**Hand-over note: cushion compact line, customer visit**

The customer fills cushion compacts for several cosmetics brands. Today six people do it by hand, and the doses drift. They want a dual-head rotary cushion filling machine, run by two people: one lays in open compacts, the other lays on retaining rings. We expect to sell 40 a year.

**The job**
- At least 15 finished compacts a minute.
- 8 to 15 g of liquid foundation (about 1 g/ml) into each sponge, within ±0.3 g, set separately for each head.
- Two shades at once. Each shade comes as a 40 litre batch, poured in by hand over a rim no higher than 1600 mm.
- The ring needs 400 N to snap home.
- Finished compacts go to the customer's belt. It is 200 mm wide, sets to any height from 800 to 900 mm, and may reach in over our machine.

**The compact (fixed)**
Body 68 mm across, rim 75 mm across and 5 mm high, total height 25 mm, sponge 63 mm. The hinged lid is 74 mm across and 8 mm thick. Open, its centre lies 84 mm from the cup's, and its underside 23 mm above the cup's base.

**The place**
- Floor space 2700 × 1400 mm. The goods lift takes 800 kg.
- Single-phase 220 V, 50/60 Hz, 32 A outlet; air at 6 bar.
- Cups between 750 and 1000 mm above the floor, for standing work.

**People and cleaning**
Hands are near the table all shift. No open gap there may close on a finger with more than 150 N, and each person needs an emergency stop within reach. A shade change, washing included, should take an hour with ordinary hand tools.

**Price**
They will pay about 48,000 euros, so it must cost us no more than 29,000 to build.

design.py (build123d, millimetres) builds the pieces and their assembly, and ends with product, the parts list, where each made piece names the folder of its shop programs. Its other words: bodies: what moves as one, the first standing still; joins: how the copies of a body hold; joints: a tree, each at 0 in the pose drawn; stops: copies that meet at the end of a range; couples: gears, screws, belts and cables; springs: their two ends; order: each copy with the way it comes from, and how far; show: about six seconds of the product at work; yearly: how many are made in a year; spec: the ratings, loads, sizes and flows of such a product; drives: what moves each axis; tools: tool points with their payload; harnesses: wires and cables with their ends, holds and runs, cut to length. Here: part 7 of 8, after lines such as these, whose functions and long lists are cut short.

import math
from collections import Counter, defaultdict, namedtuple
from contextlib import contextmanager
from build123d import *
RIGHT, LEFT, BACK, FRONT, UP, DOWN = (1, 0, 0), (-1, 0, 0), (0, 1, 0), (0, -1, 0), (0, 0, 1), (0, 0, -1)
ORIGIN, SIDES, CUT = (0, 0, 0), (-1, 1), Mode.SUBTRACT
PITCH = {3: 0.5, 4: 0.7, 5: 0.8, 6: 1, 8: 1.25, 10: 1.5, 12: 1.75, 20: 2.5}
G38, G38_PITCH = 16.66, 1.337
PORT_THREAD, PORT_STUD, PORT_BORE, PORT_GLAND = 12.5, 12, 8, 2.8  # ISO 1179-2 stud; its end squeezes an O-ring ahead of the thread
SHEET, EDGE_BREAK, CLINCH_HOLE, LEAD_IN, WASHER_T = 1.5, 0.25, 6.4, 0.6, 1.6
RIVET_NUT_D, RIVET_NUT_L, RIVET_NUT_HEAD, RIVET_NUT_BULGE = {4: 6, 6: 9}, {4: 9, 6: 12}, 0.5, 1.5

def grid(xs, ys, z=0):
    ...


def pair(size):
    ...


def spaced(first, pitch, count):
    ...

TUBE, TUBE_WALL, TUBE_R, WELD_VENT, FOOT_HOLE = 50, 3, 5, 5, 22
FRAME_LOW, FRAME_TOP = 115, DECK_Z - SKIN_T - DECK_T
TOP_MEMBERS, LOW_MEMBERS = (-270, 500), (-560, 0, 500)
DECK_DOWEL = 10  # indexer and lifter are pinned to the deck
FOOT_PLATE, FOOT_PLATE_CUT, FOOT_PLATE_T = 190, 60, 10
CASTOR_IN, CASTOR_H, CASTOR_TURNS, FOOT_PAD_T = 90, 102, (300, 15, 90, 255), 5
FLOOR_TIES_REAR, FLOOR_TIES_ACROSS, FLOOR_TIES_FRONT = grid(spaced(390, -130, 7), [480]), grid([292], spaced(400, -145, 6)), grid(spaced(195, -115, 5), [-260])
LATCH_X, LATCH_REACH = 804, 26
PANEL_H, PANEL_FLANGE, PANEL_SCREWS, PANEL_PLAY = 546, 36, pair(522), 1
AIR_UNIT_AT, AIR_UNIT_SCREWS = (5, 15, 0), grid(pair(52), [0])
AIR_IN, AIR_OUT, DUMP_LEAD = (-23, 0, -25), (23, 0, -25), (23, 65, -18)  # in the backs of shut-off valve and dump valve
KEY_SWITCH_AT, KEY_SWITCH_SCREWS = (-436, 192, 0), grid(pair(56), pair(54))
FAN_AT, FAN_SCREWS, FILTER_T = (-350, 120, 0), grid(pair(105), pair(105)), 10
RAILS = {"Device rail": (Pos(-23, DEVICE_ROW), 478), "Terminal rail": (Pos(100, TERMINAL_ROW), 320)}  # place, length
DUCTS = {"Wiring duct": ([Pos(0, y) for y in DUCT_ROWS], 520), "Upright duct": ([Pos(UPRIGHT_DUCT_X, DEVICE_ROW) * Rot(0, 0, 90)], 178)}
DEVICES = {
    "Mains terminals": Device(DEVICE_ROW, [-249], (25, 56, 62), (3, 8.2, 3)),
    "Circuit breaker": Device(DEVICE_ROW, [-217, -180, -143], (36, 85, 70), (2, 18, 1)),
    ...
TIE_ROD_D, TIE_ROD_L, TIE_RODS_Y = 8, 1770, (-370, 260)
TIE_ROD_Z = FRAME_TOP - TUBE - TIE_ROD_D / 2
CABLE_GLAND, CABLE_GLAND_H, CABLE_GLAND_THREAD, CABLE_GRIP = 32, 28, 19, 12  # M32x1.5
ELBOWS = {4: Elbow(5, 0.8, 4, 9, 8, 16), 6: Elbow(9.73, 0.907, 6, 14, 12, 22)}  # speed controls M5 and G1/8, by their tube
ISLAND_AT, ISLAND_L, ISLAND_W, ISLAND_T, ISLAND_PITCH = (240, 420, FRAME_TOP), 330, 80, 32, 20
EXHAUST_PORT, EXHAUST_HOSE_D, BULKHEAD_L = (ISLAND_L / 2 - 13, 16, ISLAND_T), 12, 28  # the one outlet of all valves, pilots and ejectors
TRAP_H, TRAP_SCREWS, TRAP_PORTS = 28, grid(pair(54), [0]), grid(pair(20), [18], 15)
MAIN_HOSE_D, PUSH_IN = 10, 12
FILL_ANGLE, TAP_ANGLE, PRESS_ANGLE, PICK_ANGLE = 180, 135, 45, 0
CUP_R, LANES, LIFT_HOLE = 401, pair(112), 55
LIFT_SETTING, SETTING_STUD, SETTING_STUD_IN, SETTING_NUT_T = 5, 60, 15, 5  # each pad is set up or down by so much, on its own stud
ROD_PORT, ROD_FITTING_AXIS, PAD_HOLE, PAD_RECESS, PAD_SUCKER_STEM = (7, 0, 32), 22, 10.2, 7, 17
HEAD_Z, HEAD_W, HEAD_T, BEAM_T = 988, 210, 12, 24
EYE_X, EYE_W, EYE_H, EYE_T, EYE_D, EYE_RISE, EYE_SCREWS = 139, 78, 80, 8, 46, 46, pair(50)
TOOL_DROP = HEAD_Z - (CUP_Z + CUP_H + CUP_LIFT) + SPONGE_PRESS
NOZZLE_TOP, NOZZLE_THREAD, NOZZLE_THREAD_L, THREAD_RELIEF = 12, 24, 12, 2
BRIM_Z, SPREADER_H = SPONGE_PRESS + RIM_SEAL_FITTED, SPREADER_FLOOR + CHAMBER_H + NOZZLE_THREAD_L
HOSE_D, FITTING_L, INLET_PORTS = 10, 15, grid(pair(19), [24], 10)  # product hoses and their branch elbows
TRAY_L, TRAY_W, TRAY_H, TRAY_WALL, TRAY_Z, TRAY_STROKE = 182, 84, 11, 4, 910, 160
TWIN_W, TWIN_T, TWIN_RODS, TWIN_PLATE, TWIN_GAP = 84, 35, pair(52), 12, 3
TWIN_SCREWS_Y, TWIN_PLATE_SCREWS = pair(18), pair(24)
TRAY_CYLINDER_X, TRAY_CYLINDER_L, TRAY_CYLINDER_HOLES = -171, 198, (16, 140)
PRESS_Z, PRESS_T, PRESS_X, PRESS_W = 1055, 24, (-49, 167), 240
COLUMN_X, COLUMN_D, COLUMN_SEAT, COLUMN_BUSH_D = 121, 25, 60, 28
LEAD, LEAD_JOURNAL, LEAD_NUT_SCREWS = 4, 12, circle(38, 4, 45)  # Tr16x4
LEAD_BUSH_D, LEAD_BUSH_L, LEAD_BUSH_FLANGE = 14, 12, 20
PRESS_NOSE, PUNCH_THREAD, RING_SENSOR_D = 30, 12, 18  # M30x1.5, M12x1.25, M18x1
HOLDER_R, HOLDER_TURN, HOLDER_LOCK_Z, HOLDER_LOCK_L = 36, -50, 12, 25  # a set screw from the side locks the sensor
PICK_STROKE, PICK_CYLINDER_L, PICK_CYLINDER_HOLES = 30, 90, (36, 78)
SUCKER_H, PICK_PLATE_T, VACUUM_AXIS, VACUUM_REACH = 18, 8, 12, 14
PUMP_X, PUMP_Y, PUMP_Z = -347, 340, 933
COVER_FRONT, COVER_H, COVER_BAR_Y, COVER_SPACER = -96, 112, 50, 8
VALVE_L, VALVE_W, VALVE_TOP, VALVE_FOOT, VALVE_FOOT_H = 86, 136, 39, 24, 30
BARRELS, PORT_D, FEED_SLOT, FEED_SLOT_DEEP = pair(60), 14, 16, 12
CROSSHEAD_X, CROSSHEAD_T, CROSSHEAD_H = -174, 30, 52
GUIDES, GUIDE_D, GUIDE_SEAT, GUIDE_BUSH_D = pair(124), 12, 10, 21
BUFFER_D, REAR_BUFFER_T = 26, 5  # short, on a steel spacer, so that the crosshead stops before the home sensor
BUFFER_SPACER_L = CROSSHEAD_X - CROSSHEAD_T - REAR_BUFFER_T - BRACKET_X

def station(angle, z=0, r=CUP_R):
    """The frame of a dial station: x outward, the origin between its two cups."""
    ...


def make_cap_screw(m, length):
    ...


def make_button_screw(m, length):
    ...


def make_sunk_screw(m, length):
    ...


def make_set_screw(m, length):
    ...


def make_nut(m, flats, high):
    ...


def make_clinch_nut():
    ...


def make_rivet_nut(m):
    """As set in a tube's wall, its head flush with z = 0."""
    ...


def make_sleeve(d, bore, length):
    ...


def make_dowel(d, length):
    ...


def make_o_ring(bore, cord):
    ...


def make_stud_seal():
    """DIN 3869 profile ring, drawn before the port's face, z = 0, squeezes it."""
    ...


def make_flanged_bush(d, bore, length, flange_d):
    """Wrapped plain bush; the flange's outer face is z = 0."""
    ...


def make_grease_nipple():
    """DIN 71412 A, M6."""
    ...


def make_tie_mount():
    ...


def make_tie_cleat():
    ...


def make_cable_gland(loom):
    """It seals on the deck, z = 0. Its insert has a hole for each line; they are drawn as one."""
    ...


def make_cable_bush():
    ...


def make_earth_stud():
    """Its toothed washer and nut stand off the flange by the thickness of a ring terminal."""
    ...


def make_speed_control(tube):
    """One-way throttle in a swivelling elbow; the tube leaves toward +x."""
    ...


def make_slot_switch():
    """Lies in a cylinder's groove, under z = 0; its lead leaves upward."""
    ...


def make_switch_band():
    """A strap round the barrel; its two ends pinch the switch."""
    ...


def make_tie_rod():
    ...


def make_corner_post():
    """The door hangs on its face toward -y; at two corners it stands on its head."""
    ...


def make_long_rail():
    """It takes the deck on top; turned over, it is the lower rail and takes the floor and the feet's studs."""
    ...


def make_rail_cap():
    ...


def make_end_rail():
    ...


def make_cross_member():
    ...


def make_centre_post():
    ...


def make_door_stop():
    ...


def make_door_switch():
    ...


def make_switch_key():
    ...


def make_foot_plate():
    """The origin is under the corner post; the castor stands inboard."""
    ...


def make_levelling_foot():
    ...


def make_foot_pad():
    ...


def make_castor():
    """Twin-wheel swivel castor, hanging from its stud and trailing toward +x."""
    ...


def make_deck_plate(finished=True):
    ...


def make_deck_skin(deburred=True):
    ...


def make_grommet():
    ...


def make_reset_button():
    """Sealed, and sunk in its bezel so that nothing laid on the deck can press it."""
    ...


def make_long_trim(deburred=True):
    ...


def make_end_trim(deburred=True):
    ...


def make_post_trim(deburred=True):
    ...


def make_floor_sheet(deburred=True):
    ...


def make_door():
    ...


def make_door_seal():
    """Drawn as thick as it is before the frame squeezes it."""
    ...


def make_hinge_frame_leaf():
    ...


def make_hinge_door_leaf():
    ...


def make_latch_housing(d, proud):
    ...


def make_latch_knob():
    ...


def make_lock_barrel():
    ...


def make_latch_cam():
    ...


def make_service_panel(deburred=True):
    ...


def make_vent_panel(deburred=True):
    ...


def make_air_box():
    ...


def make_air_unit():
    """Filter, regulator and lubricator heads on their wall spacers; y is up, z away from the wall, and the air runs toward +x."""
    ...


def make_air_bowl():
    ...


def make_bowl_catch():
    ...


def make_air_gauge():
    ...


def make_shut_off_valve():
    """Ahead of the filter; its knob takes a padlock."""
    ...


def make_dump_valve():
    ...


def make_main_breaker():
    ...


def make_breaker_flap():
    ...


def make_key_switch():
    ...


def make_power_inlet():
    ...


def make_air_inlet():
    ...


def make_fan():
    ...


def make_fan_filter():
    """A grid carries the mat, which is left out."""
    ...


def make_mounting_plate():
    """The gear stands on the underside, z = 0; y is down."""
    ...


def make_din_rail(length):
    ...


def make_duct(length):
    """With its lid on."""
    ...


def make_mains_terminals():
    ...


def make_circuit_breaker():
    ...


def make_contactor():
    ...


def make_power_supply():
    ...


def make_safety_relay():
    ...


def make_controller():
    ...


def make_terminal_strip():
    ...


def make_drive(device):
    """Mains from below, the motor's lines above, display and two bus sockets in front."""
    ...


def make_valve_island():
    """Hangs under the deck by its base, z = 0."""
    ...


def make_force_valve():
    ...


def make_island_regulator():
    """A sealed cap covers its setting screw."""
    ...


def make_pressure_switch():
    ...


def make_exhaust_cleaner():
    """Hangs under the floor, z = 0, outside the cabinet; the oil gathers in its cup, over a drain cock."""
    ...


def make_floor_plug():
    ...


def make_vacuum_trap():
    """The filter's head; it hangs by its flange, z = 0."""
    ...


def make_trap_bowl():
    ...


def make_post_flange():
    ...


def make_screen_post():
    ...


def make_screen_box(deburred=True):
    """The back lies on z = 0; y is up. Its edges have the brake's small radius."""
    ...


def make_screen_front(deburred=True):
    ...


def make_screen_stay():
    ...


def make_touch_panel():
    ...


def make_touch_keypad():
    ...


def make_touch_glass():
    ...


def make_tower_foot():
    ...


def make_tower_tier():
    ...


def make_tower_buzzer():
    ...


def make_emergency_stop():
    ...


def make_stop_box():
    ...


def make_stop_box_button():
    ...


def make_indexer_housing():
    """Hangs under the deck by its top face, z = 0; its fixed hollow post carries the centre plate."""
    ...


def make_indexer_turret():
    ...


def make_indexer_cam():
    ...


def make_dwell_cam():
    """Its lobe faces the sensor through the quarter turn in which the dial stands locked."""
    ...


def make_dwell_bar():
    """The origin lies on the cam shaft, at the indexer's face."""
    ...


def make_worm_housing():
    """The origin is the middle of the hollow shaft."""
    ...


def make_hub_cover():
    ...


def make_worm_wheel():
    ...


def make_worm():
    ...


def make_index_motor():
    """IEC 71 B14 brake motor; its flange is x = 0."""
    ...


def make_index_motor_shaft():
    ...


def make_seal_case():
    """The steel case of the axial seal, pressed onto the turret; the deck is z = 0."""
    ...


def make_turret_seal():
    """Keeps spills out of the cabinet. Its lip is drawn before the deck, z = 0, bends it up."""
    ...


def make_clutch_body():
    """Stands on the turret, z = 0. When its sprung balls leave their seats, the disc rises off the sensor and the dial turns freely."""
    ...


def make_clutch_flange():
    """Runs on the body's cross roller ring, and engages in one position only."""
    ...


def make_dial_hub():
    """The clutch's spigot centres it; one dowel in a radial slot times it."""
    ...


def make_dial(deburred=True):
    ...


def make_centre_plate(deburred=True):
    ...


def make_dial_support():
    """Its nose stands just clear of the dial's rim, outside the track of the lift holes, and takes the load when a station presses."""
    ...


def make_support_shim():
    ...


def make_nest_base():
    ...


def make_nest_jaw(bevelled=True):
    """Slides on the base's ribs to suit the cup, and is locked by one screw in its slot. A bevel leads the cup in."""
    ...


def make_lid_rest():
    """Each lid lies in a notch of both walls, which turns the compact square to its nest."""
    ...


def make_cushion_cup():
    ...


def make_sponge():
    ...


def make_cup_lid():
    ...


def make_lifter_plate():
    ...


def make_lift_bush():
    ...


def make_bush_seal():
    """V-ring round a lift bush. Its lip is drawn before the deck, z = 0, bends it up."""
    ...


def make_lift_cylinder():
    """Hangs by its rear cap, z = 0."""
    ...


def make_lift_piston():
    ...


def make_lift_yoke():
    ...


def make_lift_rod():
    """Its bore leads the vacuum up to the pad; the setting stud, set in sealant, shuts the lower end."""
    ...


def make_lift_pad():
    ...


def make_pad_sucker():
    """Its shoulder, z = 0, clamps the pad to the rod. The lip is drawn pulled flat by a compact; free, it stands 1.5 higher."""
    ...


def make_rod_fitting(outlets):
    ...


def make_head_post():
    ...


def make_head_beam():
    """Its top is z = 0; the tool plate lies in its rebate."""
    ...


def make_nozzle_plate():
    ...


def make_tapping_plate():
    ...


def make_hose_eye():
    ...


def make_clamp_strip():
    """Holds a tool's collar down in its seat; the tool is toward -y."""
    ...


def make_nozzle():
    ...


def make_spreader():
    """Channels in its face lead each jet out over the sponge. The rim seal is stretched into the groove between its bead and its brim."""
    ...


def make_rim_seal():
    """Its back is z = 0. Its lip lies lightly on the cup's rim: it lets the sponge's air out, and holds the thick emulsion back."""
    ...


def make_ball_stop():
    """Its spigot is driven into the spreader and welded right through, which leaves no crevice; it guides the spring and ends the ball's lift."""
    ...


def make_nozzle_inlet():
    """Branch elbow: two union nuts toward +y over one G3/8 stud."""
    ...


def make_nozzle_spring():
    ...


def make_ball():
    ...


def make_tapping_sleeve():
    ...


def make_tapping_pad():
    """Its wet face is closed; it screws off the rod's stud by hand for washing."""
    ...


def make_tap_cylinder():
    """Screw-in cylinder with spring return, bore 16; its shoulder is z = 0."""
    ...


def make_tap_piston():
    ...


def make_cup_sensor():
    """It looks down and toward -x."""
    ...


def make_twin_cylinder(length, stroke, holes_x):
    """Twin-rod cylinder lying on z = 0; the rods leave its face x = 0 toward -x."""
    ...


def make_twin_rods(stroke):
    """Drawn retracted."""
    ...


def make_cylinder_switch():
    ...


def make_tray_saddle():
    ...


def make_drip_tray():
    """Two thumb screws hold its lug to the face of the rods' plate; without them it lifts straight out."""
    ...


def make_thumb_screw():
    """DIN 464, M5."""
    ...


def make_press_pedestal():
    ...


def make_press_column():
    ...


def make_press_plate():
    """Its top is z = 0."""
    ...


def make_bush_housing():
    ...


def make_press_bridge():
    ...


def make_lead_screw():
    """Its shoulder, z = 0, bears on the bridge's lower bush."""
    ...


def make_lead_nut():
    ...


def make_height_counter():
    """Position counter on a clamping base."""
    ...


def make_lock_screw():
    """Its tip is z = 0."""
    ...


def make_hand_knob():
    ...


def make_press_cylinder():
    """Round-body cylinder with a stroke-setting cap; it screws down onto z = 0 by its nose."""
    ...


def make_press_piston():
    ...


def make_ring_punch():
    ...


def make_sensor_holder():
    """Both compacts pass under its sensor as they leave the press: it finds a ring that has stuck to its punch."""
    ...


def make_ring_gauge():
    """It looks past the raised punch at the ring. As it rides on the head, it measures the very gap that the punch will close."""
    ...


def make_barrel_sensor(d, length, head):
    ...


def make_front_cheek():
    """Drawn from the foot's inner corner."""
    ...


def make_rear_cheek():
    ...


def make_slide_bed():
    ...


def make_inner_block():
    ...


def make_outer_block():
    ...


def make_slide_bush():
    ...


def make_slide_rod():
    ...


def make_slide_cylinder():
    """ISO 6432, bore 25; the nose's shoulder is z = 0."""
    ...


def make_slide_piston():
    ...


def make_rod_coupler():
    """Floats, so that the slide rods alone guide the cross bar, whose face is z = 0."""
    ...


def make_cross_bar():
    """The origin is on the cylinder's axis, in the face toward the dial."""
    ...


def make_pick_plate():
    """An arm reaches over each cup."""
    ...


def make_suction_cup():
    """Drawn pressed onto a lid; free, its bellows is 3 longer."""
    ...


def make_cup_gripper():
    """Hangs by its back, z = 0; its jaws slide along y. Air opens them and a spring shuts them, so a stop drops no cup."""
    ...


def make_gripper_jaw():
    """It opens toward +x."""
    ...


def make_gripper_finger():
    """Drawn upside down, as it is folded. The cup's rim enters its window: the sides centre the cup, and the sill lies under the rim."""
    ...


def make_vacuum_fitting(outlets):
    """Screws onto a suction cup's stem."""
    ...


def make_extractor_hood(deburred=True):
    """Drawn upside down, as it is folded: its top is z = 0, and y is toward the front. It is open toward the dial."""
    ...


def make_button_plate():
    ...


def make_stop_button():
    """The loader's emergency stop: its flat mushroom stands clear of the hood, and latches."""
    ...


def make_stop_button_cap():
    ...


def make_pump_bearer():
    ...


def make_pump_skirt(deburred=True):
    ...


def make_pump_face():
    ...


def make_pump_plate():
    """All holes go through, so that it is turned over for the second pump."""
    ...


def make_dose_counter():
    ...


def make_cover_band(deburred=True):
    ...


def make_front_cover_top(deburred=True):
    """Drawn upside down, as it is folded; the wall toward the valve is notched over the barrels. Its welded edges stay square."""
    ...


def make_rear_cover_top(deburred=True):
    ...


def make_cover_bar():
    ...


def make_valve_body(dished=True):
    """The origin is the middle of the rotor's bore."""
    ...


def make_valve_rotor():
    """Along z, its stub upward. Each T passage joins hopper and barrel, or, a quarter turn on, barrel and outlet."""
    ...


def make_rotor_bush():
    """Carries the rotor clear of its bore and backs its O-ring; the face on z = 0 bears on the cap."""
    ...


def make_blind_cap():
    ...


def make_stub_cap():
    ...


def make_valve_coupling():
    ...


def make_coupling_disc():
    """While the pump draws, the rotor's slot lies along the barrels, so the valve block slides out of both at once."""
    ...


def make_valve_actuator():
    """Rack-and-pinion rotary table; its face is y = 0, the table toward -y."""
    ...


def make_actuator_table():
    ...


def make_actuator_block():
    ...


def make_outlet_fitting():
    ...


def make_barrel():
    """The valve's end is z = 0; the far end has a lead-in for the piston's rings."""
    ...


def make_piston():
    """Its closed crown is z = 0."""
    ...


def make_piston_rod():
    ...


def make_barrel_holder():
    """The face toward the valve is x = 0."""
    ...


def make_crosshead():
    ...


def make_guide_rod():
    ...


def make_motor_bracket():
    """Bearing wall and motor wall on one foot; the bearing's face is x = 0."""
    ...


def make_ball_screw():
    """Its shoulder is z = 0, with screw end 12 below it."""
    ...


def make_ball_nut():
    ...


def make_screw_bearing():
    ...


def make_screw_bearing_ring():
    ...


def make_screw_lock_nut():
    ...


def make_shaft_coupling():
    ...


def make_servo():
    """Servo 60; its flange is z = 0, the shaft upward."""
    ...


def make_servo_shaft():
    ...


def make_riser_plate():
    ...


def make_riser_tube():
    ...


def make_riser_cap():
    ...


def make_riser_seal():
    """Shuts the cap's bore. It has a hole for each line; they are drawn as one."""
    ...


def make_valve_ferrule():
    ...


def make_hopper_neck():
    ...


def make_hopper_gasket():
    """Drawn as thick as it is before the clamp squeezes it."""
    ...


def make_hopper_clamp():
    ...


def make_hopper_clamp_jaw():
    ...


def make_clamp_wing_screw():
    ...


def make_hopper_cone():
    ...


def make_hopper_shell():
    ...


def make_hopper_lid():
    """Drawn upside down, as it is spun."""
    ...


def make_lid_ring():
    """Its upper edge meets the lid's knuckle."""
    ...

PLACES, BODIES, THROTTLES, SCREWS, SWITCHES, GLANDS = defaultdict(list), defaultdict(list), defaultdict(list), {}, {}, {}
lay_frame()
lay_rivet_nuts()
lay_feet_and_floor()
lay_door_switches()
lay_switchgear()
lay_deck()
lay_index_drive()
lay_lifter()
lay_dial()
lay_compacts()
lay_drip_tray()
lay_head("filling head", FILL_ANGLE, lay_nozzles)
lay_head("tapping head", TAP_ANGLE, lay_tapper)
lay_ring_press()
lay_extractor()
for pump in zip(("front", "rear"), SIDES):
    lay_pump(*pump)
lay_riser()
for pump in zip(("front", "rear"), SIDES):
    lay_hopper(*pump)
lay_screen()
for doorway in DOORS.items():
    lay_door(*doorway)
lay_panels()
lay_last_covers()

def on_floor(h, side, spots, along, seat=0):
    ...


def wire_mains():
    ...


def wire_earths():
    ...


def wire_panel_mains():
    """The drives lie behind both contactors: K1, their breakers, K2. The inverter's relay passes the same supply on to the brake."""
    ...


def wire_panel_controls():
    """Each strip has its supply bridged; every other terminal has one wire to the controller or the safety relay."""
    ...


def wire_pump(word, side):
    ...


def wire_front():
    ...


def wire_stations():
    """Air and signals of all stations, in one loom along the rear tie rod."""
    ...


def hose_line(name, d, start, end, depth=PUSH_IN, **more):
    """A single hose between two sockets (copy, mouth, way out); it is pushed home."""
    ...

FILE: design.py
def lay_hoses():
    h = hose_line("Air inlet hose", MAIN_HOSE_D, ("Air inlet-1", (0, 0, 28), UP), ("Shut-off valve-1", AIR_IN, DOWN))
    h.run("in", (740, 390, 190), *on_floor(h, 1, FLOOR_TIES_ACROSS[1:], BACK), (720, -450, 195), (695, -460, 350), "out")
    h = hose_line("Air main", MAIN_HOSE_D, ("Dump valve-1", AIR_OUT, DOWN), ("Valve island-1", (ISLAND_L / 2, 0, ISLAND_T / 2), RIGHT))
    member = [h.mount(f"member {k}", "Cross member-5", (TOP_MEMBERS[1], y, FRAME_TOP - TUBE), DOWN, BACK) for k, y in enumerate(spaced(-285, 135, 4), 1)]
    rod = h.tie("rod", "Tie rod-1", (585, TIE_RODS_Y[0] + TIE_ROD_D / 2, TIE_ROD_Z), BACK, RIGHT)
    h.run("in", (700, -250, 350), (690, -335, 640), (650, -350, 705), rod, (505, -352, 698), *member, (455, 200, 712), (452, 260, 742), (464, 340, 747), (464, 420, 747), "out")
    hose_line("Exhaust", EXHAUST_HOSE_D, ("Valve island-1", EXHAUST_PORT, UP), ("Exhaust cleaner-1", (0, 0, BULKHEAD_L), UP)).run("in", "out", slack=2)
    h = hose_line("Lift suction", 4, ("Rod tee-1", (0, -VACUUM_REACH, ROD_FITTING_AXIS), FRONT), ("Vacuum trap-1", TRAP_PORTS[0], BACK), 0)
    h.run("in", (-160, 125, 675), (-165, 135, 740), "out", slack=25)
    for name, axis, fittings, ways in (
        ("Lift vacuum link", ROD_FITTING_AXIS, ("Rod tee-1", "Rod elbow-1"), (1, -1)),
        ("Lid vacuum link", VACUUM_AXIS, ("Vacuum tee-1", "Vacuum elbow-1"), (-1, -1)),
        ("Gripper link", ROD_FITTING_AXIS, ("Rod tee-2", "Rod elbow-2"), (-1, -1)),
    ):
        mouths = [(on, (0, way * VACUUM_REACH, axis), (0, way, 0)) for on, way in zip(fittings, ways)]
        hose_line(name, 4, *mouths, 0).run("in", "out")
    for n, side, outer in ((1, -1, 1), (2, -1, -1), (3, 1, -1), (4, 1, 1)):  # the eye keeps them off the dial; untied, they are pulled for cleaning
        nozzle, port = f"Nozzle inlet-{1 + (side < 0)}", INLET_PORTS[side * outer > 0]
        h = hose_line(f"Product hose {n}", HOSE_D, (f"Outlet fitting-{n}", (0, 0, FITTING_L), UP), (nozzle, port, BACK), FITTING_L, kind="steel-braided PTFE")
        h.at, y, z, lane = station(FILL_ANGLE, HEAD_Z), -6 * side, EYE_RISE - 6 + 6 * outer, PUMP_Y + outer * BARRELS[1]
        h.run("in", (165, -side * lane, PUMP_Z - HEAD_Z), (145, -side * (lane - 55), PUMP_Z - HEAD_Z + 30), (205, -side * 90, z), (195, y, z), (EYE_X, y, z), (105, y, z), "out")


wire_mains()
wire_earths()
for pump in zip(("front", "rear"), SIDES):
    wire_pump(*pump)
wire_front()
wire_stations()
wire_panel_mains()
wire_panel_controls()
lay_hoses()


def copies(piece, shape):
    return [at * shape for at in PLACES[piece]]


if __name__ == "__main__":
    assembly = Compound(children=[
        *copies("Corner post", make_corner_post()),  # Corner post
        *copies("Long rail", make_long_rail()),  # Long rail
        *copies("End rail", make_end_rail()),  # End rail
        *copies("Rail cap", make_rail_cap()),  # Rail cap
        *copies("Cross member", make_cross_member()),  # Cross member
        *copies("Centre post", make_centre_post()),  # Centre post
        *copies("Door stop", make_door_stop()),  # Door stop
        *copies("Foot plate", make_foot_plate()),  # Foot plate
        *copies("Rivet nut M4", make_rivet_nut(4)),  # Rivet nut M4
        *copies("Rivet nut M6", make_rivet_nut(6)),  # Rivet nut M6
        *copies("Lock nut M12", make_nut(12, 18, 6)),  # Lock nut M12
        *copies("Lock nut M20", make_nut(20, 30, 10)),  # Lock nut M20
        *copies("Levelling foot", make_levelling_foot()),  # Levelling foot
        *copies("Foot pad", make_foot_pad()),  # Foot pad
        *copies("Castor", make_castor()),  # Castor
        *copies("Floor sheet", make_floor_sheet()),  # Floor sheet
        *copies("Valve island", make_valve_island()),  # Valve island
        *copies("Force valve", make_force_valve()),  # Force valve
        *copies("Island regulator", make_island_regulator()),  # Island regulator
        *copies("Pressure switch", make_pressure_switch()),  # Pressure switch
        *copies("Exhaust cleaner", make_exhaust_cleaner()),  # Exhaust cleaner
        *copies("Floor plug", make_floor_plug()),  # Floor plug
        *copies("Vacuum trap", make_vacuum_trap()),  # Vacuum trap
        *copies("Trap bowl", make_trap_bowl()),  # Trap bowl

        *copies("Door switch", make_door_switch()),  # Door switch
        *copies("Mounting plate", make_mounting_plate()),  # Mounting plate
        *copies("Device rail", make_din_rail(RAILS["Device rail"][1])),  # Device rail
        *copies("Terminal rail", make_din_rail(RAILS["Terminal rail"][1])),  # Terminal rail
        *copies("Wiring duct", make_duct(DUCTS["Wiring duct"][1])),  # Wiring duct
        *copies("Upright duct", make_duct(DUCTS["Upright duct"][1])),  # Upright duct
        *copies("Servo drive", make_drive(DEVICES["Servo drive"])),  # Servo drive
        *copies("Inverter", make_drive(DEVICES["Inverter"])),  # Inverter
        *copies("Mains terminals", make_mains_terminals()),  # Mains terminals
        *copies("Circuit breaker", make_circuit_breaker()),  # Circuit breaker
        *copies("Contactor", make_contactor()),  # Contactor
        *copies("Safety relay", make_safety_relay()),  # Safety relay
        *copies("Power supply", make_power_supply()),  # Power supply
        *copies("Controller", make_controller()),  # Controller
        *copies("Terminal strip", make_terminal_strip()),  # Terminal strip
        *copies("Tie rod", make_tie_rod()),  # Tie rod
        *copies("Tie mount", make_tie_mount()),  # Tie mount
        *copies("Tie cleat", make_tie_cleat()),  # Tie cleat
        *copies("Cable gland 6", make_cable_gland(6)),  # Cable gland 6
        *copies("Cable gland 8", make_cable_gland(8)),  # Cable gland 8
        *copies("Cable gland 11", make_cable_gland(11)),  # Cable gland 11
        *copies("Cable gland 13", make_cable_gland(13)),  # Cable gland 13
        *copies("Cable gland 19", make_cable_gland(19)),  # Cable gland 19
        *copies("Panel nut M32", make_nut(CABLE_GLAND, 36, 5)),  # Panel nut M32
        *copies("Cable bush", make_cable_bush()),  # Cable bush
        *copies("Earth stud", make_earth_stud()),  # Earth stud
        *copies("Speed control 4", make_speed_control(4)),  # Speed control 4
        *copies("Speed control 6", make_speed_control(6)),  # Speed control 6
        *copies("Meter-in control 4", make_speed_control(4)),  # Meter-in control 4
        *copies("Slot switch", make_slot_switch()),  # Slot switch
        *copies("Switch band", make_switch_band()),  # Switch band
        *copies("Vacuum elbow", make_vacuum_fitting([-1])),  # Vacuum elbow
        *copies("Vacuum tee", make_vacuum_fitting(SIDES)),  # Vacuum tee
        *copies("Nut M6", make_nut(6, 10, 5.2)),  # Nut M6
        *copies("Deck plate", make_deck_plate()),  # Deck plate
        *copies("Deck skin", make_deck_skin()),  # Deck skin
        *copies("Grommet", make_grommet()),  # Grommet
        *copies("Reset button", make_reset_button()),  # Reset button
        *copies("Indexer housing", make_indexer_housing()),  # Indexer housing
        *copies("Indexer turret", make_indexer_turret()),  # Indexer turret
        *copies("Indexer cam", make_indexer_cam()),  # Indexer cam
        *copies("Worm housing", make_worm_housing()),  # Worm housing
        *copies("Worm wheel", make_worm_wheel()),  # Worm wheel
        *copies("Worm", make_worm()),  # Worm
        *copies("Hub cover", make_hub_cover()),  # Hub cover
        *copies("Index motor", make_index_motor()),  # Index motor
        *copies("Index motor shaft", make_index_motor_shaft()),  # Index motor shaft
        *copies("Dwell cam", make_dwell_cam()),  # Dwell cam
        *copies("Dwell bar", make_dwell_bar()),  # Dwell bar
        *copies("Dwell sensor", make_barrel_sensor(12, 31, 17)),  # Dwell sensor
        *copies("Lifter plate", make_lifter_plate()),  # Lifter plate
        *copies("Lift bush", make_lift_bush()),  # Lift bush
        *copies("Bush seal", make_bush_seal()),  # Bush seal
        *copies("Lift cylinder", make_lift_cylinder()),  # Lift cylinder
        *copies("Lift piston", make_lift_piston()),  # Lift piston
        *copies("Lift yoke", make_lift_yoke()),  # Lift yoke
        *copies("Lift rod", make_lift_rod()),  # Lift rod
        *copies("Setting nut", make_nut(10, 16, SETTING_NUT_T)),  # Setting nut
        *copies("Lift pad", make_lift_pad()),  # Lift pad
        *copies("Pad sucker", make_pad_sucker()),  # Pad sucker
        *copies("Rod tee", make_rod_fitting(SIDES)),  # Rod tee
        *copies("Rod elbow", make_rod_fitting([-1])),  # Rod elbow
        *copies("Support shim", make_support_shim()),  # Support shim
        *copies("Dial support", make_dial_support()),  # Dial support
        *copies("Seal case", make_seal_case()),  # Seal case
        *copies("Turret seal", make_turret_seal()),  # Turret seal
        *copies("Clutch body", make_clutch_body()),  # Clutch body
        *copies("Clutch flange", make_clutch_flange()),  # Clutch flange
        *copies("Clutch sensor", make_barrel_sensor(12, 31, 17)),  # Clutch sensor
        *copies("Sensor nut", make_nut(12, 18, 6)),  # Sensor nut
        *copies("Dial hub", make_dial_hub()),  # Dial hub
        *copies("Dowel 6x16", make_dowel(6, 16)),  # Dowel 6x16
        *copies("Dowel 10x20", make_dowel(DECK_DOWEL, 20)),  # Dowel 10x20
        *copies("Dial", make_dial()),  # Dial
        *copies("Centre plate", make_centre_plate()),  # Centre plate
        *copies("Nest base", make_nest_base()),  # Nest base
        *copies("Nest jaw", make_nest_jaw()),  # Nest jaw
        *copies("Washer M6", make_sleeve(12, 6.4, WASHER_T)),  # Washer M6
        *copies("Jaw screw", make_cap_screw(6, 16)),  # Jaw screw
        *copies("Lid rest", make_lid_rest()),  # Lid rest
        *copies("Cushion cup", make_cushion_cup()),  # Cushion cup
        *copies("Sponge", make_sponge()),  # Sponge
        *copies("Cup lid", make_cup_lid()),  # Cup lid
        *copies("Tray saddle", make_tray_saddle()),  # Tray saddle
        *copies("Tray cylinder", make_twin_cylinder(TRAY_CYLINDER_L, TRAY_STROKE, TRAY_CYLINDER_HOLES)),  # Tray cylinder
        *copies("Tray rods", make_twin_rods(TRAY_STROKE)),  # Tray rods
        *copies("Cylinder switch", make_cylinder_switch()),  # Cylinder switch
        *copies("Drip tray", make_drip_tray()),  # Drip tray
        *copies("Thumb screw", make_thumb_screw()),  # Thumb screw
        *copies("Head post", make_head_post()),  # Head post
        *copies("Head beam", make_head_beam()),  # Head beam
        *copies("Hose eye", make_hose_eye()),  # Hose eye
        *copies("Nozzle plate", make_nozzle_plate()),  # Nozzle plate
        *copies("Nozzle", make_nozzle()),  # Nozzle
        *copies("Clamp strip", make_clamp_strip()),  # Clamp strip
        *copies("Strip screw", make_cap_screw(6, 10)),  # Strip screw
        *copies("Nozzle inlet", make_nozzle_inlet()),  # Nozzle inlet
        *copies("Inlet seal", make_stud_seal()),  # Inlet seal
        *copies("Nozzle ball", make_ball()),  # Nozzle ball
        *copies("Nozzle spring", make_nozzle_spring()),  # Nozzle spring
        *copies("Spreader", make_spreader()),  # Spreader
        *copies("Spreader ring", make_o_ring(16, 2.5)),  # Spreader ring
        *copies("Rim seal", make_rim_seal()),  # Rim seal
        *copies("Port ring", make_o_ring(8, 3.5)),  # Port ring
        *copies("Ball stop", make_ball_stop()),  # Ball stop
        *copies("Cup sensor", make_cup_sensor()),  # Cup sensor
        *copies("Tapping plate", make_tapping_plate()),  # Tapping plate
        *copies("Tapping sleeve", make_tapping_sleeve()),  # Tapping sleeve
        *copies("Tap cylinder", make_tap_cylinder()),  # Tap cylinder
        *copies("Tap piston", make_tap_piston()),  # Tap piston
        *copies("Tapping pad", make_tapping_pad()),  # Tapping pad
        *copies("Press pedestal", make_press_pedestal()),  # Press pedestal
        *copies("Press column", make_press_column()),  # Press column
        *copies("Press plate", make_press_plate()),  # Press plate
        *copies("Bush housing", make_bush_housing()),  # Bush housing
        *copies("Column bush", make_sleeve(COLUMN_BUSH_D, COLUMN_D + 0.04, 40)),  # Column bush
        *copies("Lead nut", make_lead_nut()),  # Lead nut
        *copies("Lead screw", make_lead_screw()),  # Lead screw
        *copies("Press cylinder", make_press_cylinder()),  # Press cylinder
        *copies("Press piston", make_press_piston()),  # Press piston
        *copies("Ring punch", make_ring_punch()),  # Ring punch
        *copies("Sensor holder", make_sensor_holder()),  # Sensor holder
        *copies("Ring sensor", make_barrel_sensor(18, 55, 24)),  # Ring sensor
        *copies("Ring gauge", make_ring_gauge()),  # Ring gauge
        *copies("Press bridge", make_press_bridge()),  # Press bridge
        *copies("Lead bush", make_flanged_bush(LEAD_BUSH_D, LEAD_JOURNAL, LEAD_BUSH_L, LEAD_BUSH_FLANGE)),  # Lead bush
        *copies("Column washer", make_sleeve(30, 8.4, 2)),  # Column washer
        *copies("Height counter", make_height_counter()),  # Height counter
        *copies("Lock screw", make_lock_screw()),  # Lock screw
        *copies("Hand knob", make_hand_knob()),  # Hand knob
        *copies("Front cheek", make_front_cheek()),  # Front cheek
        *copies("Rear cheek", make_rear_cheek()),  # Rear cheek
        *copies("Slide bed", make_slide_bed()),  # Slide bed
        *copies("Inner block", make_inner_block()),  # Inner block
        *copies("Slide bush", make_slide_bush()),  # Slide bush
        *copies("Outer block", make_outer_block()),  # Outer block
        *copies("Slide cylinder", make_slide_cylinder()),  # Slide cylinder
        *copies("Slide piston", make_slide_piston()),  # Slide piston
        *copies("Rod coupler", make_rod_coupler()),  # Rod coupler
        *copies("Rod nut", make_nut(10, 16, 5)),  # Rod nut
        *copies("Cross bar", make_cross_bar()),  # Cross bar
        *copies("Slide rod", make_slide_rod()),  # Slide rod
        *copies("Pick cylinder", make_twin_cylinder(PICK_CYLINDER_L, PICK_STROKE, PICK_CYLINDER_HOLES)),  # Pick cylinder
        *copies("Pick rods", make_twin_rods(PICK_STROKE)),  # Pick rods
        *copies("Pick plate", make_pick_plate()),  # Pick plate
        *copies("Suction cup", make_suction_cup()),  # Suction cup
        *copies("Cup gripper", make_cup_gripper()),  # Cup gripper
        *copies("Gripper jaw", make_gripper_jaw()),  # Gripper jaw
        *copies("Gripper finger", make_gripper_finger()),  # Gripper finger
        *copies("Button plate", make_button_plate()),  # Button plate
        *copies("Stop button", make_stop_button()),  # Stop button
        *copies("Stop button cap", make_stop_button_cap()),  # Stop button cap
        *copies("Panel nut M22", make_nut(22, 27, 5)),  # Panel nut M22
        *copies("Extractor hood", make_extractor_hood()),  # Extractor hood
        *copies("Pump bearer", make_pump_bearer()),  # Pump bearer
        *copies("Pump face", make_pump_face()),  # Pump face
        *copies("Dose counter", make_dose_counter()),  # Dose counter
        *copies("Motor bracket", make_motor_bracket()),  # Motor bracket
        *copies("Screw bearing", make_screw_bearing()),  # Screw bearing
        *copies("Screw bearing ring", make_screw_bearing_ring()),  # Screw bearing ring
        *copies("Home sensor", make_barrel_sensor(8, 50, 13)),  # Home sensor
        *copies("Guide rod", make_guide_rod()),  # Guide rod
        *copies("Buffer spacer", make_sleeve(BUFFER_D, GUIDE_D + 0.1, BUFFER_SPACER_L)),  # Buffer spacer
        *copies("Rear buffer", make_sleeve(BUFFER_D, GUIDE_D - 0.4, REAR_BUFFER_T)),  # Rear buffer
        *copies("Crosshead", make_crosshead()),  # Crosshead
        *copies("Crosshead bush", make_sleeve(GUIDE_BUSH_D, GUIDE_D + 0.02, CROSSHEAD_T)),  # Crosshead bush
        *copies("Ball nut", make_ball_nut()),  # Ball nut
        *copies("Grease nipple", make_grease_nipple()),  # Grease nipple
        *copies("Ball screw", make_ball_screw()),  # Ball screw
        *copies("Piston rod", make_piston_rod()),  # Piston rod
        *copies("Piston", make_piston()),  # Piston
        *copies("Piston ring", make_o_ring(21.5, 2)),  # Piston ring
        *copies("Screw lock nut", make_screw_lock_nut()),  # Screw lock nut
        *copies("Shaft coupling", make_shaft_coupling()),  # Shaft coupling
        *copies("Dosing servo", make_servo()),  # Dosing servo
        *copies("Dosing servo shaft", make_servo_shaft()),  # Dosing servo shaft
        *copies("Front buffer", make_sleeve(BUFFER_D, GUIDE_D - 0.4, 6)),  # Front buffer
        *copies("Barrel holder", make_barrel_holder()),  # Barrel holder
        *copies("Cover bar", make_cover_bar()),  # Cover bar
        *copies("Pump plate", make_pump_plate()),  # Pump plate
        *copies("Barrel", make_barrel()),  # Barrel
        *copies("Barrel ring", make_o_ring(32, 2)),  # Barrel ring
        *copies("Valve body", make_valve_body()),  # Valve body
        *copies("Valve ferrule", make_valve_ferrule()),  # Valve ferrule
        *copies("Valve rotor", make_valve_rotor()),  # Valve rotor
        *copies("Rotor bush", make_rotor_bush()),  # Rotor bush
        *copies("Rotor ring", make_o_ring(35.5, 2.5)),  # Rotor ring
        *copies("Blind cap", make_blind_cap()),  # Blind cap
        *copies("Stub cap", make_stub_cap()),  # Stub cap
        *copies("Outlet fitting", make_outlet_fitting()),  # Outlet fitting
        *copies("Outlet seal", make_stud_seal()),  # Outlet seal
        *copies("Actuator block", make_actuator_block()),  # Actuator block
        *copies("Valve actuator", make_valve_actuator()),  # Valve actuator
        *copies("Actuator table", make_actuator_table()),  # Actuator table
        *copies("Valve coupling", make_valve_coupling()),  # Valve coupling
        *copies("Coupling disc", make_coupling_disc()),  # Coupling disc
        *copies("Pump skirt", make_pump_skirt()),  # Pump skirt
        *copies("Cover band", make_cover_band()),  # Cover band
        *copies("Front cover top", make_front_cover_top()),  # Front cover top
        *copies("Cover spacer", make_sleeve(12, 6.4, COVER_SPACER)),  # Cover spacer
        *copies("Rear cover top", make_rear_cover_top()),  # Rear cover top
        *copies("Riser plate", make_riser_plate()),  # Riser plate
        *copies("Riser tube", make_riser_tube()),  # Riser tube
        *copies("Riser cap", make_riser_cap()),  # Riser cap
        *copies("Riser seal", make_riser_seal()),  # Riser seal
        *copies("Hopper gasket", make_hopper_gasket()),  # Hopper gasket
        *copies("Hopper neck", make_hopper_neck()),  # Hopper neck
        *copies("Hopper cone", make_hopper_cone()),  # Hopper cone
        *copies("Hopper shell", make_hopper_shell()),  # Hopper shell
        *copies("Hopper clamp", make_hopper_clamp()),  # Hopper clamp
        *copies("Hopper clamp jaw", make_hopper_clamp_jaw()),  # Hopper clamp jaw
        *copies("Clamp wing screw", make_clamp_wing_screw()),  # Clamp wing screw
        *copies("Hopper lid", make_hopper_lid()),  # Hopper lid
        *copies("Lid ring", make_lid_ring()),  # Lid ring
        *copies("Post flange", make_post_flange()),  # Post flange
        *copies("Screen post", make_screen_post()),  # Screen post
        *copies("Screen box", make_screen_box()),  # Screen box
        *copies("Tower foot", make_tower_foot()),  # Tower foot
        *copies("Nut M5", make_nut(5, 8, 4.7)),  # Nut M5
        *copies("Green lamp", make_tower_tier()),  # Green lamp
        *copies("Yellow lamp", make_tower_tier()),  # Yellow lamp
        *copies("Red lamp", make_tower_tier()),  # Red lamp
        *copies("White lamp", make_tower_tier()),  # White lamp
        *copies("Tower buzzer", make_tower_buzzer()),  # Tower buzzer
        *copies("Emergency stop", make_emergency_stop()),  # Emergency stop
        *copies("Stop box", make_stop_box()),  # Stop box
        *copies("Stop box button", make_stop_box_button()),  # Stop box button
        *copies("Screen front", make_screen_front()),  # Screen front
        *copies("Screen stay", make_screen_stay()),  # Screen stay
        *copies("Clinch nut M5", make_clinch_nut()),  # Clinch nut M5
        *copies("Touch panel", make_touch_panel()),  # Touch panel
        *copies("Touch keypad", make_touch_keypad()),  # Touch keypad
        *copies("Touch glass", make_touch_glass()),  # Touch glass
        *copies("Door", make_door()),  # Door
        *copies("Door seal", make_door_seal()),  # Door seal
        *copies("Hinge frame leaf", make_hinge_frame_leaf()),  # Hinge frame leaf
        *copies("Hinge door leaf", make_hinge_door_leaf()),  # Hinge door leaf
        *copies("Hinge screw", make_sunk_screw(6, 16)),  # Hinge screw
        *copies("Long hinge screw", make_sunk_screw(6, 20)),  # Long hinge screw
        *copies("Switch key", make_switch_key()),  # Switch key
        *copies("Lock housing", make_latch_housing(32, 2)),  # Lock housing
        *copies("Lock barrel", make_lock_barrel()),  # Lock barrel
        *copies("Latch cam", make_latch_cam()),  # Latch cam
        *copies("Latch housing", make_latch_housing(42, 6)),  # Latch housing
        *copies("Latch knob", make_latch_knob()),  # Latch knob
        *copies("Service panel", make_service_panel()),  # Service panel
        *copies("Air box", make_air_box()),  # Air box
        *copies("Air unit", make_air_unit()),  # Air unit
        *copies("Air gauge", make_air_gauge()),  # Air gauge
        *copies("Shut-off valve", make_shut_off_valve()),  # Shut-off valve
        *copies("Dump valve", make_dump_valve()),  # Dump valve
        *copies("Air bowl", make_air_bowl()),  # Air bowl
        *copies("Bowl catch", make_bowl_catch()),  # Bowl catch
        *copies("Main breaker", make_main_breaker()),  # Main breaker
        *copies("Breaker flap", make_breaker_flap()),  # Breaker flap
        *copies("Key switch", make_key_switch()),  # Key switch
        *copies("Power inlet", make_power_inlet()),  # Power inlet
        *copies("Panel nut M40", make_nut(40, 46, 6)),  # Panel nut M40
        *copies("Air inlet", make_air_inlet()),  # Air inlet
        *copies("Vent panel", make_vent_panel()),  # Vent panel
        *copies("Cabinet fan", make_fan()),  # Cabinet fan
        *copies("Fan filter", make_fan_filter()),  # Fan filter
        *copies("Washer M5", make_sleeve(10, 5.3, PANEL_PLAY)),  # Washer M5
        *copies("Long trim", make_long_trim()),  # Long trim
        *copies("End trim", make_end_trim()),  # End trim
        *copies("Post trim", make_post_trim()),  # Post trim
        *copies("Button screw M3x6", make_button_screw(3, 6)),  # Button screw M3x6
        *copies("Button screw M4x5", make_button_screw(4, 5)),  # Button screw M4x5
        *copies("Button screw M4x8", make_button_screw(4, 8)),  # Button screw M4x8
        *copies("Button screw M5x10", make_button_screw(5, 10)),  # Button screw M5x10
        *copies("Button screw M5x20", make_button_screw(5, 20)),  # Button screw M5x20
        *copies("Button screw M5x55", make_button_screw(5, 55)),  # Button screw M5x55
        *copies("Button screw M6x10", make_button_screw(6, 10)),  # Button screw M6x10
        *copies("Button screw M6x16", make_button_screw(6, 16)),  # Button screw M6x16
        *copies("Button screw M6x25", make_button_screw(6, 25)),  # Button screw M6x25
        *copies("Button screw M8x30", make_button_screw(8, 30)),  # Button screw M8x30
        *copies("Cap screw M3x10", make_cap_screw(3, 10)),  # Cap screw M3x10
        *copies("Cap screw M4x16", make_cap_screw(4, 16)),  # Cap screw M4x16
        *copies("Cap screw M4x20", make_cap_screw(4, 20)),  # Cap screw M4x20
        *copies("Cap screw M4x25", make_cap_screw(4, 25)),  # Cap screw M4x25
        *copies("Cap screw M4x35", make_cap_screw(4, 35)),  # Cap screw M4x35
        *copies("Cap screw M5x12", make_cap_screw(5, 12)),  # Cap screw M5x12
        *copies("Cap screw M5x16", make_cap_screw(5, 16)),  # Cap screw M5x16
        *copies("Cap screw M5x20", make_cap_screw(5, 20)),  # Cap screw M5x20
        *copies("Cap screw M5x35", make_cap_screw(5, 35)),  # Cap screw M5x35
        *copies("Cap screw M5x40", make_cap_screw(5, 40)),  # Cap screw M5x40
        *copies("Cap screw M6x12", make_cap_screw(6, 12)),  # Cap screw M6x12
        *copies("Cap screw M6x16", make_cap_screw(6, 16)),  # Cap screw M6x16
        *copies("Cap screw M6x20", make_cap_screw(6, 20)),  # Cap screw M6x20
        *copies("Cap screw M6x25", make_cap_screw(6, 25)),  # Cap screw M6x25
        *copies("Cap screw M6x30", make_cap_screw(6, 30)),  # Cap screw M6x30
        *copies("Cap screw M6x40", make_cap_screw(6, 40)),  # Cap screw M6x40
        *copies("Cap screw M8x16", make_cap_screw(8, 16)),  # Cap screw M8x16
        *copies("Cap screw M8x20", make_cap_screw(8, 20)),  # Cap screw M8x20
        *copies("Cap screw M8x25", make_cap_screw(8, 25)),  # Cap screw M8x25
        *copies("Cap screw M8x30", make_cap_screw(8, 30)),  # Cap screw M8x30
        *copies("Cap screw M8x45", make_cap_screw(8, 45)),  # Cap screw M8x45
        *copies("Cap screw M10x30", make_cap_screw(10, 30)),  # Cap screw M10x30
        *copies("Cap screw M10x45", make_cap_screw(10, 45)),  # Cap screw M10x45
        *copies("Cap screw M12x30", make_cap_screw(12, 30)),  # Cap screw M12x30
        *copies("Cap screw M12x80", make_cap_screw(12, 80)),  # Cap screw M12x80
        *copies("Set screw M5x6", make_set_screw(5, 6)),  # Set screw M5x6
        *copies("Set screw M5x12", make_set_screw(5, 12)),  # Set screw M5x12
        *copies("Set screw M6x8", make_set_screw(6, 8)),  # Set screw M6x8
        *copies("Set screw M6x10", make_set_screw(6, 10)),  # Set screw M6x10
        *copies("Set screw M6x25", make_set_screw(6, HOLDER_LOCK_L)),  # Set screw M6x25
        *copies("Set screw M8x8", make_set_screw(8, 8)),  # Set screw M8x8
        *copies("Set screw M10x60", make_set_screw(10, SETTING_STUD)),  # Set screw M10x60
        *copies("Sunk screw M3x12", make_sunk_screw(3, 12)),  # Sunk screw M3x12
        *copies("Sunk screw M6x20", make_sunk_screw(6, 20)),  # Sunk screw M6x20
    ])

# ---------------------------------------------------------------- product
STEEL, GALVANISED, STAINLESS, WETTED = "mild steel S235", "galvanised steel DX51D", "stainless steel 304", "stainless steel 316L"
ALUMINIUM, TOOLING_PLATE, SHAFT_STEEL, ACETAL = "aluminium 6061-T6", "aluminium tooling plate", "hardened shaft steel", "acetal (POM)"
BLUE, WHITE, BRUSHED, ANODISED, BLACK = "#5b8fb0 paint", "#eceeea paint", "stainless steel", "aluminium", "black plastic"


def made(material, finish, *names, **more):
    return {name: {"folder": name.lower().replace(" ", "_"), "material": material, "finish": finish, **more} for name in names}


def bought(title, *parts):
    """A bought unit; each of its parts is (piece, finish, grams, threads...)."""
    return {piece: {"bought": title, "finish": finish, "grams": grams, **({"threads": sum(threads, [])} if threads else {})} for piece, finish, grams, *threads in parts}


def female(d, points, way, depth, pitch=None):
    return [{"male": False, "d": d, "pitch": pitch or PITCH[d], "from": list(p), "to": list(Vector(p) + Vector(way) * depth)} for p in points]


def male(d, start, end, pitch=None):
    """An outside thread on the piece's z axis."""
    return [{"male": True, "d": d, "pitch": pitch or PITCH[d], "from": [0, 0, start], "to": [0, 0, end]}]


def ported(tube, points, way):
    return female(ELBOWS[tube].thread, points, way, ELBOWS[tube].stud + 1, ELBOWS[tube].pitch)


def rivet_nut_thread(m):
    return female(m, [(0, 0, -RIVET_NUT_L[m])], UP, RIVET_NUT_L[m] - TUBE_WALL - RIVET_NUT_BULGE)


def marked(pieces, **more):
    return {name: {**piece, **more} for name, piece in pieces.items()}


TWIN_THREADS = (female(5, grid([-TWIN_GAP - TWIN_PLATE], TWIN_PLATE_SCREWS, TWIN_T / 2), RIGHT, TWIN_PLATE)
                + female(5, grid([-TWIN_GAP - TWIN_PLATE / 2], pair(TWIN_W - 14), 0.5), UP, 12))
LATCH_THREAD, CAM_THREAD = male(22, 0, LATCH_REACH - 0.1, 1.5), female(5, [(0, 0, LATCH_REACH + 3.5)], DOWN, 12)
STUD_THREAD = male(G38, -2.5, -PORT_STUD, G38_PITCH)

PIECES = {
    **made(STEEL, BLUE, "Corner post", "Long rail", "End rail", "Rail cap", "Cross member", "Centre post", "Door stop", "Tie rod"),
    **made(STEEL, "light grey paint", "Deck plate"),
    **made(STEEL, "light grey paint", "Foot plate", threads=female(20, [ORIGIN], UP, FOOT_PLATE_T) + female(12, [(-CASTOR_IN, CASTOR_IN, 0)], UP, FOOT_PLATE_T)),
    **made(STEEL, "zinc steel", "Dwell cam"),
    **made(GALVANISED, "zinc steel", "Floor sheet", "Mounting plate"),
    **made(STAINLESS, BRUSHED, "Deck skin", "Long trim", "End trim", "Post trim", "Door", "Service panel", "Vent panel", "Air box",
           "Lid rest", "Clamp strip", "Button plate", "Riser plate", "Riser tube", "Tapping sleeve", "Piston rod", "Valve coupling"),
    **made("steel DC01", WHITE, "Screen box", "Screen front", "Extractor hood", "Pump skirt", "Cover band", "Front cover top", "Rear cover top"),
    **made(STEEL, WHITE, "Screen post"),
    **made(ALUMINIUM, WHITE, "Post flange", "Front cheek", "Rear cheek", "Pump face", "Pump plate", "Actuator block"),
    **made(TOOLING_PLATE, WHITE, "Dial", "Centre plate"),
    **made(ALUMINIUM, ANODISED, "Dial hub", "Dial support", "Nest base", "Lifter plate", "Lift yoke", "Head post", "Head beam", "Nozzle plate",
           "Tapping plate", "Hose eye", "Tray saddle", "Press pedestal", "Bush housing", "Press bridge", "Slide bed", "Outer block", "Pick plate",
           "Dwell bar", "Pump bearer", "Cover bar", "Barrel holder", "Crosshead"),
    **made(ALUMINIUM, WHITE, "Press plate", threads=female(PRESS_NOSE, grid([0], LANES), DOWN, PRESS_T, 1.5)),
    **made(ALUMINIUM, ANODISED, "Inner block", "Cross bar", "Motor bracket"),
    **made(SHAFT_STEEL, "chrome", "Lift rod", "Press column", "Slide rod", "Guide rod"),
    **made(ACETAL, "white plastic", "Nest jaw", "Drip tray", "Tapping pad", "Ring punch", "Sensor holder"),
    **made(ACETAL, BLACK, "Lift pad", "Slide bush", "Riser cap", "Coupling disc"),
    **made("PEEK", "#c9b99b plastic", "Piston", "Rotor bush"),
    **made(WETTED, BRUSHED, "Valve body", threads=female(G38, grid([VALVE_L / 2], BARRELS), LEFT, PORT_THREAD, G38_PITCH)),
    **made(WETTED, BRUSHED, "Ball stop", "Valve rotor", "Valve ferrule", "Blind cap", "Stub cap", "Barrel", "Hopper neck", "Hopper cone", "Hopper shell", "Hopper lid", "Lid ring"),
    **made(WETTED, BRUSHED, "Nozzle", threads=male(NOZZLE_THREAD, SPREADER_H - TOOL_DROP, SPREADER_H - TOOL_DROP - NOZZLE_THREAD_L, 1)
           + female(G38, [(0, 0, NOZZLE_TOP)], DOWN, PORT_THREAD, G38_PITCH)),
    **made(WETTED, BRUSHED, "Spreader", threads=female(NOZZLE_THREAD, [(0, 0, SPREADER_H)], DOWN, NOZZLE_THREAD_L, 1)),
    **made("stainless steel 316", BRUSHED, "Nozzle spring"),
    **made(STAINLESS, BRUSHED, "Support shim", "Gripper finger"),
    **{piece: {"bought": size, "finish": BRUSHED} for piece, size in SCREWS.items()},
    "Jaw screw": {"bought": "ISO4762 M6x16", "finish": "blackened steel"},
    "Strip screw": {"bought": "ISO4762 M6x10", "finish": "blackened steel"},
    "Hinge screw": {"bought": "ISO10642 M6x16", "finish": "blackened steel"},

    "Long hinge screw": {"bought": "ISO10642 M6x20", "finish": "blackened steel"},
    "Washer M5": {"bought": "ISO7089 M5"},
    "Washer M6": {"bought": "ISO7089 M6", "finish": "blackened steel"},
    "Nut M5": {"bought": "ISO4032 M5"},
    "Nut M6": {"bought": "ISO4032 M6"},
    "Lock nut M20": {"bought": "ISO4035 M20"},
    "Lock nut M12": {"bought": "ISO4035 M12"},
    "Clinch nut M5": {"bought": "CLINCH M5"},
    "Rod nut": {"bought": "ISO4035 M10x1.25"},
    "Setting nut": {"bought": "ISO4035 M10"},
    "Sensor nut": {"bought": "ISO4035 M12x1"},
    "Dowel 6x16": {"bought": "ISO2338 6x16"},
    "Dowel 10x20": {"bought": "ISO2338 10x20"},
    "Nozzle ball": {"bought": "BALL 10", "material": "stainless steel 316"},
    "Rotor ring": {"bought": "ORING 35.5x2.5", "material": "rubber FKM"},
    "Piston ring": {"bought": "ORING 21.5x2", "material": "rubber FKM"},
    "Barrel ring": {"bought": "ORING 32x2", "material": "rubber FKM"},
    "Port ring": {"bought": "ORING 8x3.5", "material": "rubber FKM"},
    "Spreader ring": {"bought": "ORING 16x2.5", "material": "rubber FKM"},
    **marked(bought("knurled blind rivet nut M4, small countersunk head", ("Rivet nut M4", "zinc steel", 1, rivet_nut_thread(4))), set=True),
    **marked(bought("knurled blind rivet nut M6, small countersunk head", ("Rivet nut M6", "zinc steel", 3, rivet_nut_thread(6))), set=True),
    **bought("large washer 8.4 x 30 x 2", ("Column washer", BRUSHED, 10)),
    **bought("panel nut M22x1.5", ("Panel nut M22", "zinc steel", 9, female(22, [ORIGIN], UP, 5, 1.5))),
    **bought("panel nut M32x1.5", ("Panel nut M32", "zinc steel", 13, female(CABLE_GLAND, [ORIGIN], UP, 5, 1.5))),
    **bought("panel nut M40x1.5", ("Panel nut M40", "zinc steel", 25, female(40, [ORIGIN], UP, 6, 1.5))),
    **bought("levelling foot 80, stud M20", ("Levelling foot", BRUSHED, 620, male(20, 40, 150)), ("Foot pad", "black rubber", 30)),
    **bought("twin-wheel swivel castor 84, stud M12, 250 kg", ("Castor", BLACK, 900, male(12, 0, 20))),
    **marked(bought("cable grommet 30", ("Grommet", "light grey rubber", 8)), material="rubber"),
    **bought("butt hinge 78 x 68, die-cast", ("Hinge frame leaf", "black paint", 130), ("Hinge door leaf", "black paint", 120)),
    **marked(bought("self-adhesive closed-cell EPDM foam strip 9 x 3, 2.8 m", ("Door seal", "black rubber", 12)), material="foam"),
    **marked(bought("split sealing insert 22 for four hoses and four leads", ("Riser seal", "black rubber", 4)), material="rubber NBR"),
    **bought("quarter-turn latch with wing knob and friction spring", ("Latch housing", "chrome", 60, LATCH_THREAD), ("Latch knob", BLACK, 40, CAM_THREAD)),
    **bought("quarter-turn cylinder lock with friction spring", ("Lock housing", "chrome", 50, LATCH_THREAD), ("Lock barrel", "chrome", 30, CAM_THREAD)),
    **bought("latch cam 29, square 8", ("Latch cam", "zinc steel", 20)),
    **bought("air service unit G3/8: lockable shut-off, filter, regulator with gauge, lubricator, soft-start dump valve 24 V 2 W",
             ("Air unit", BLACK, 900, female(6, AIR_UNIT_SCREWS, UP, 12)), ("Air bowl", "white plastic", 110), ("Bowl catch", "#b01820 plastic", 3),
             ("Air gauge", "white plastic", 60), ("Shut-off valve", BLACK, 260), ("Dump valve", "light grey plastic", 380)),
    **bought("flush main breaker, 2-pole 230 V 25 A, lockable, with flap", ("Main breaker", "dark grey plastic", 320), ("Breaker flap", "grey plastic", 9)),
    **bought("key switch for control voltage 24 V", ("Key switch", BLACK, 190, female(5, KEY_SWITCH_SCREWS, UP, 12))),
    **bought("round power inlet, 3-pole 230 V 32 A", ("Power inlet", "dark grey paint", 180, male(40, 0, 25, 1.5))),
    **bought("bulkhead air inlet G3/8 to push-in 10", ("Air inlet", "chrome", 60, male(22, 0, 28, 1.5), female(G38, [(0, 0, -4)], UP, 13, G38_PITCH))),
    **bought("fan 120, 24 V 5 W", ("Cabinet fan", BLACK, 260, female(5, FAN_SCREWS, UP, 12))),
    **bought("fan filter cassette 120 with mat", ("Fan filter", BLACK, 45)),
    **bought("DIN rail 35 x 7.5 x 478", ("Device rail", "zinc steel", 165)),
    **bought("DIN rail 35 x 7.5 x 320", ("Terminal rail", "zinc steel", 110)),
    **bought("slotted wiring duct 40 x 80 x 520 with lid", ("Wiring duct", "grey plastic", 290)),
    **bought("slotted wiring duct 40 x 80 x 178 with lid", ("Upright duct", "grey plastic", 100)),
    **bought("distribution terminal blocks L, N and PE, six clamps each, 6 mm2, 500 V 41 A", ("Mains terminals", "grey plastic", 70)),
    **bought("circuit breaker, 2-pole 230 V C10", ("Circuit breaker", "white plastic", 230)),
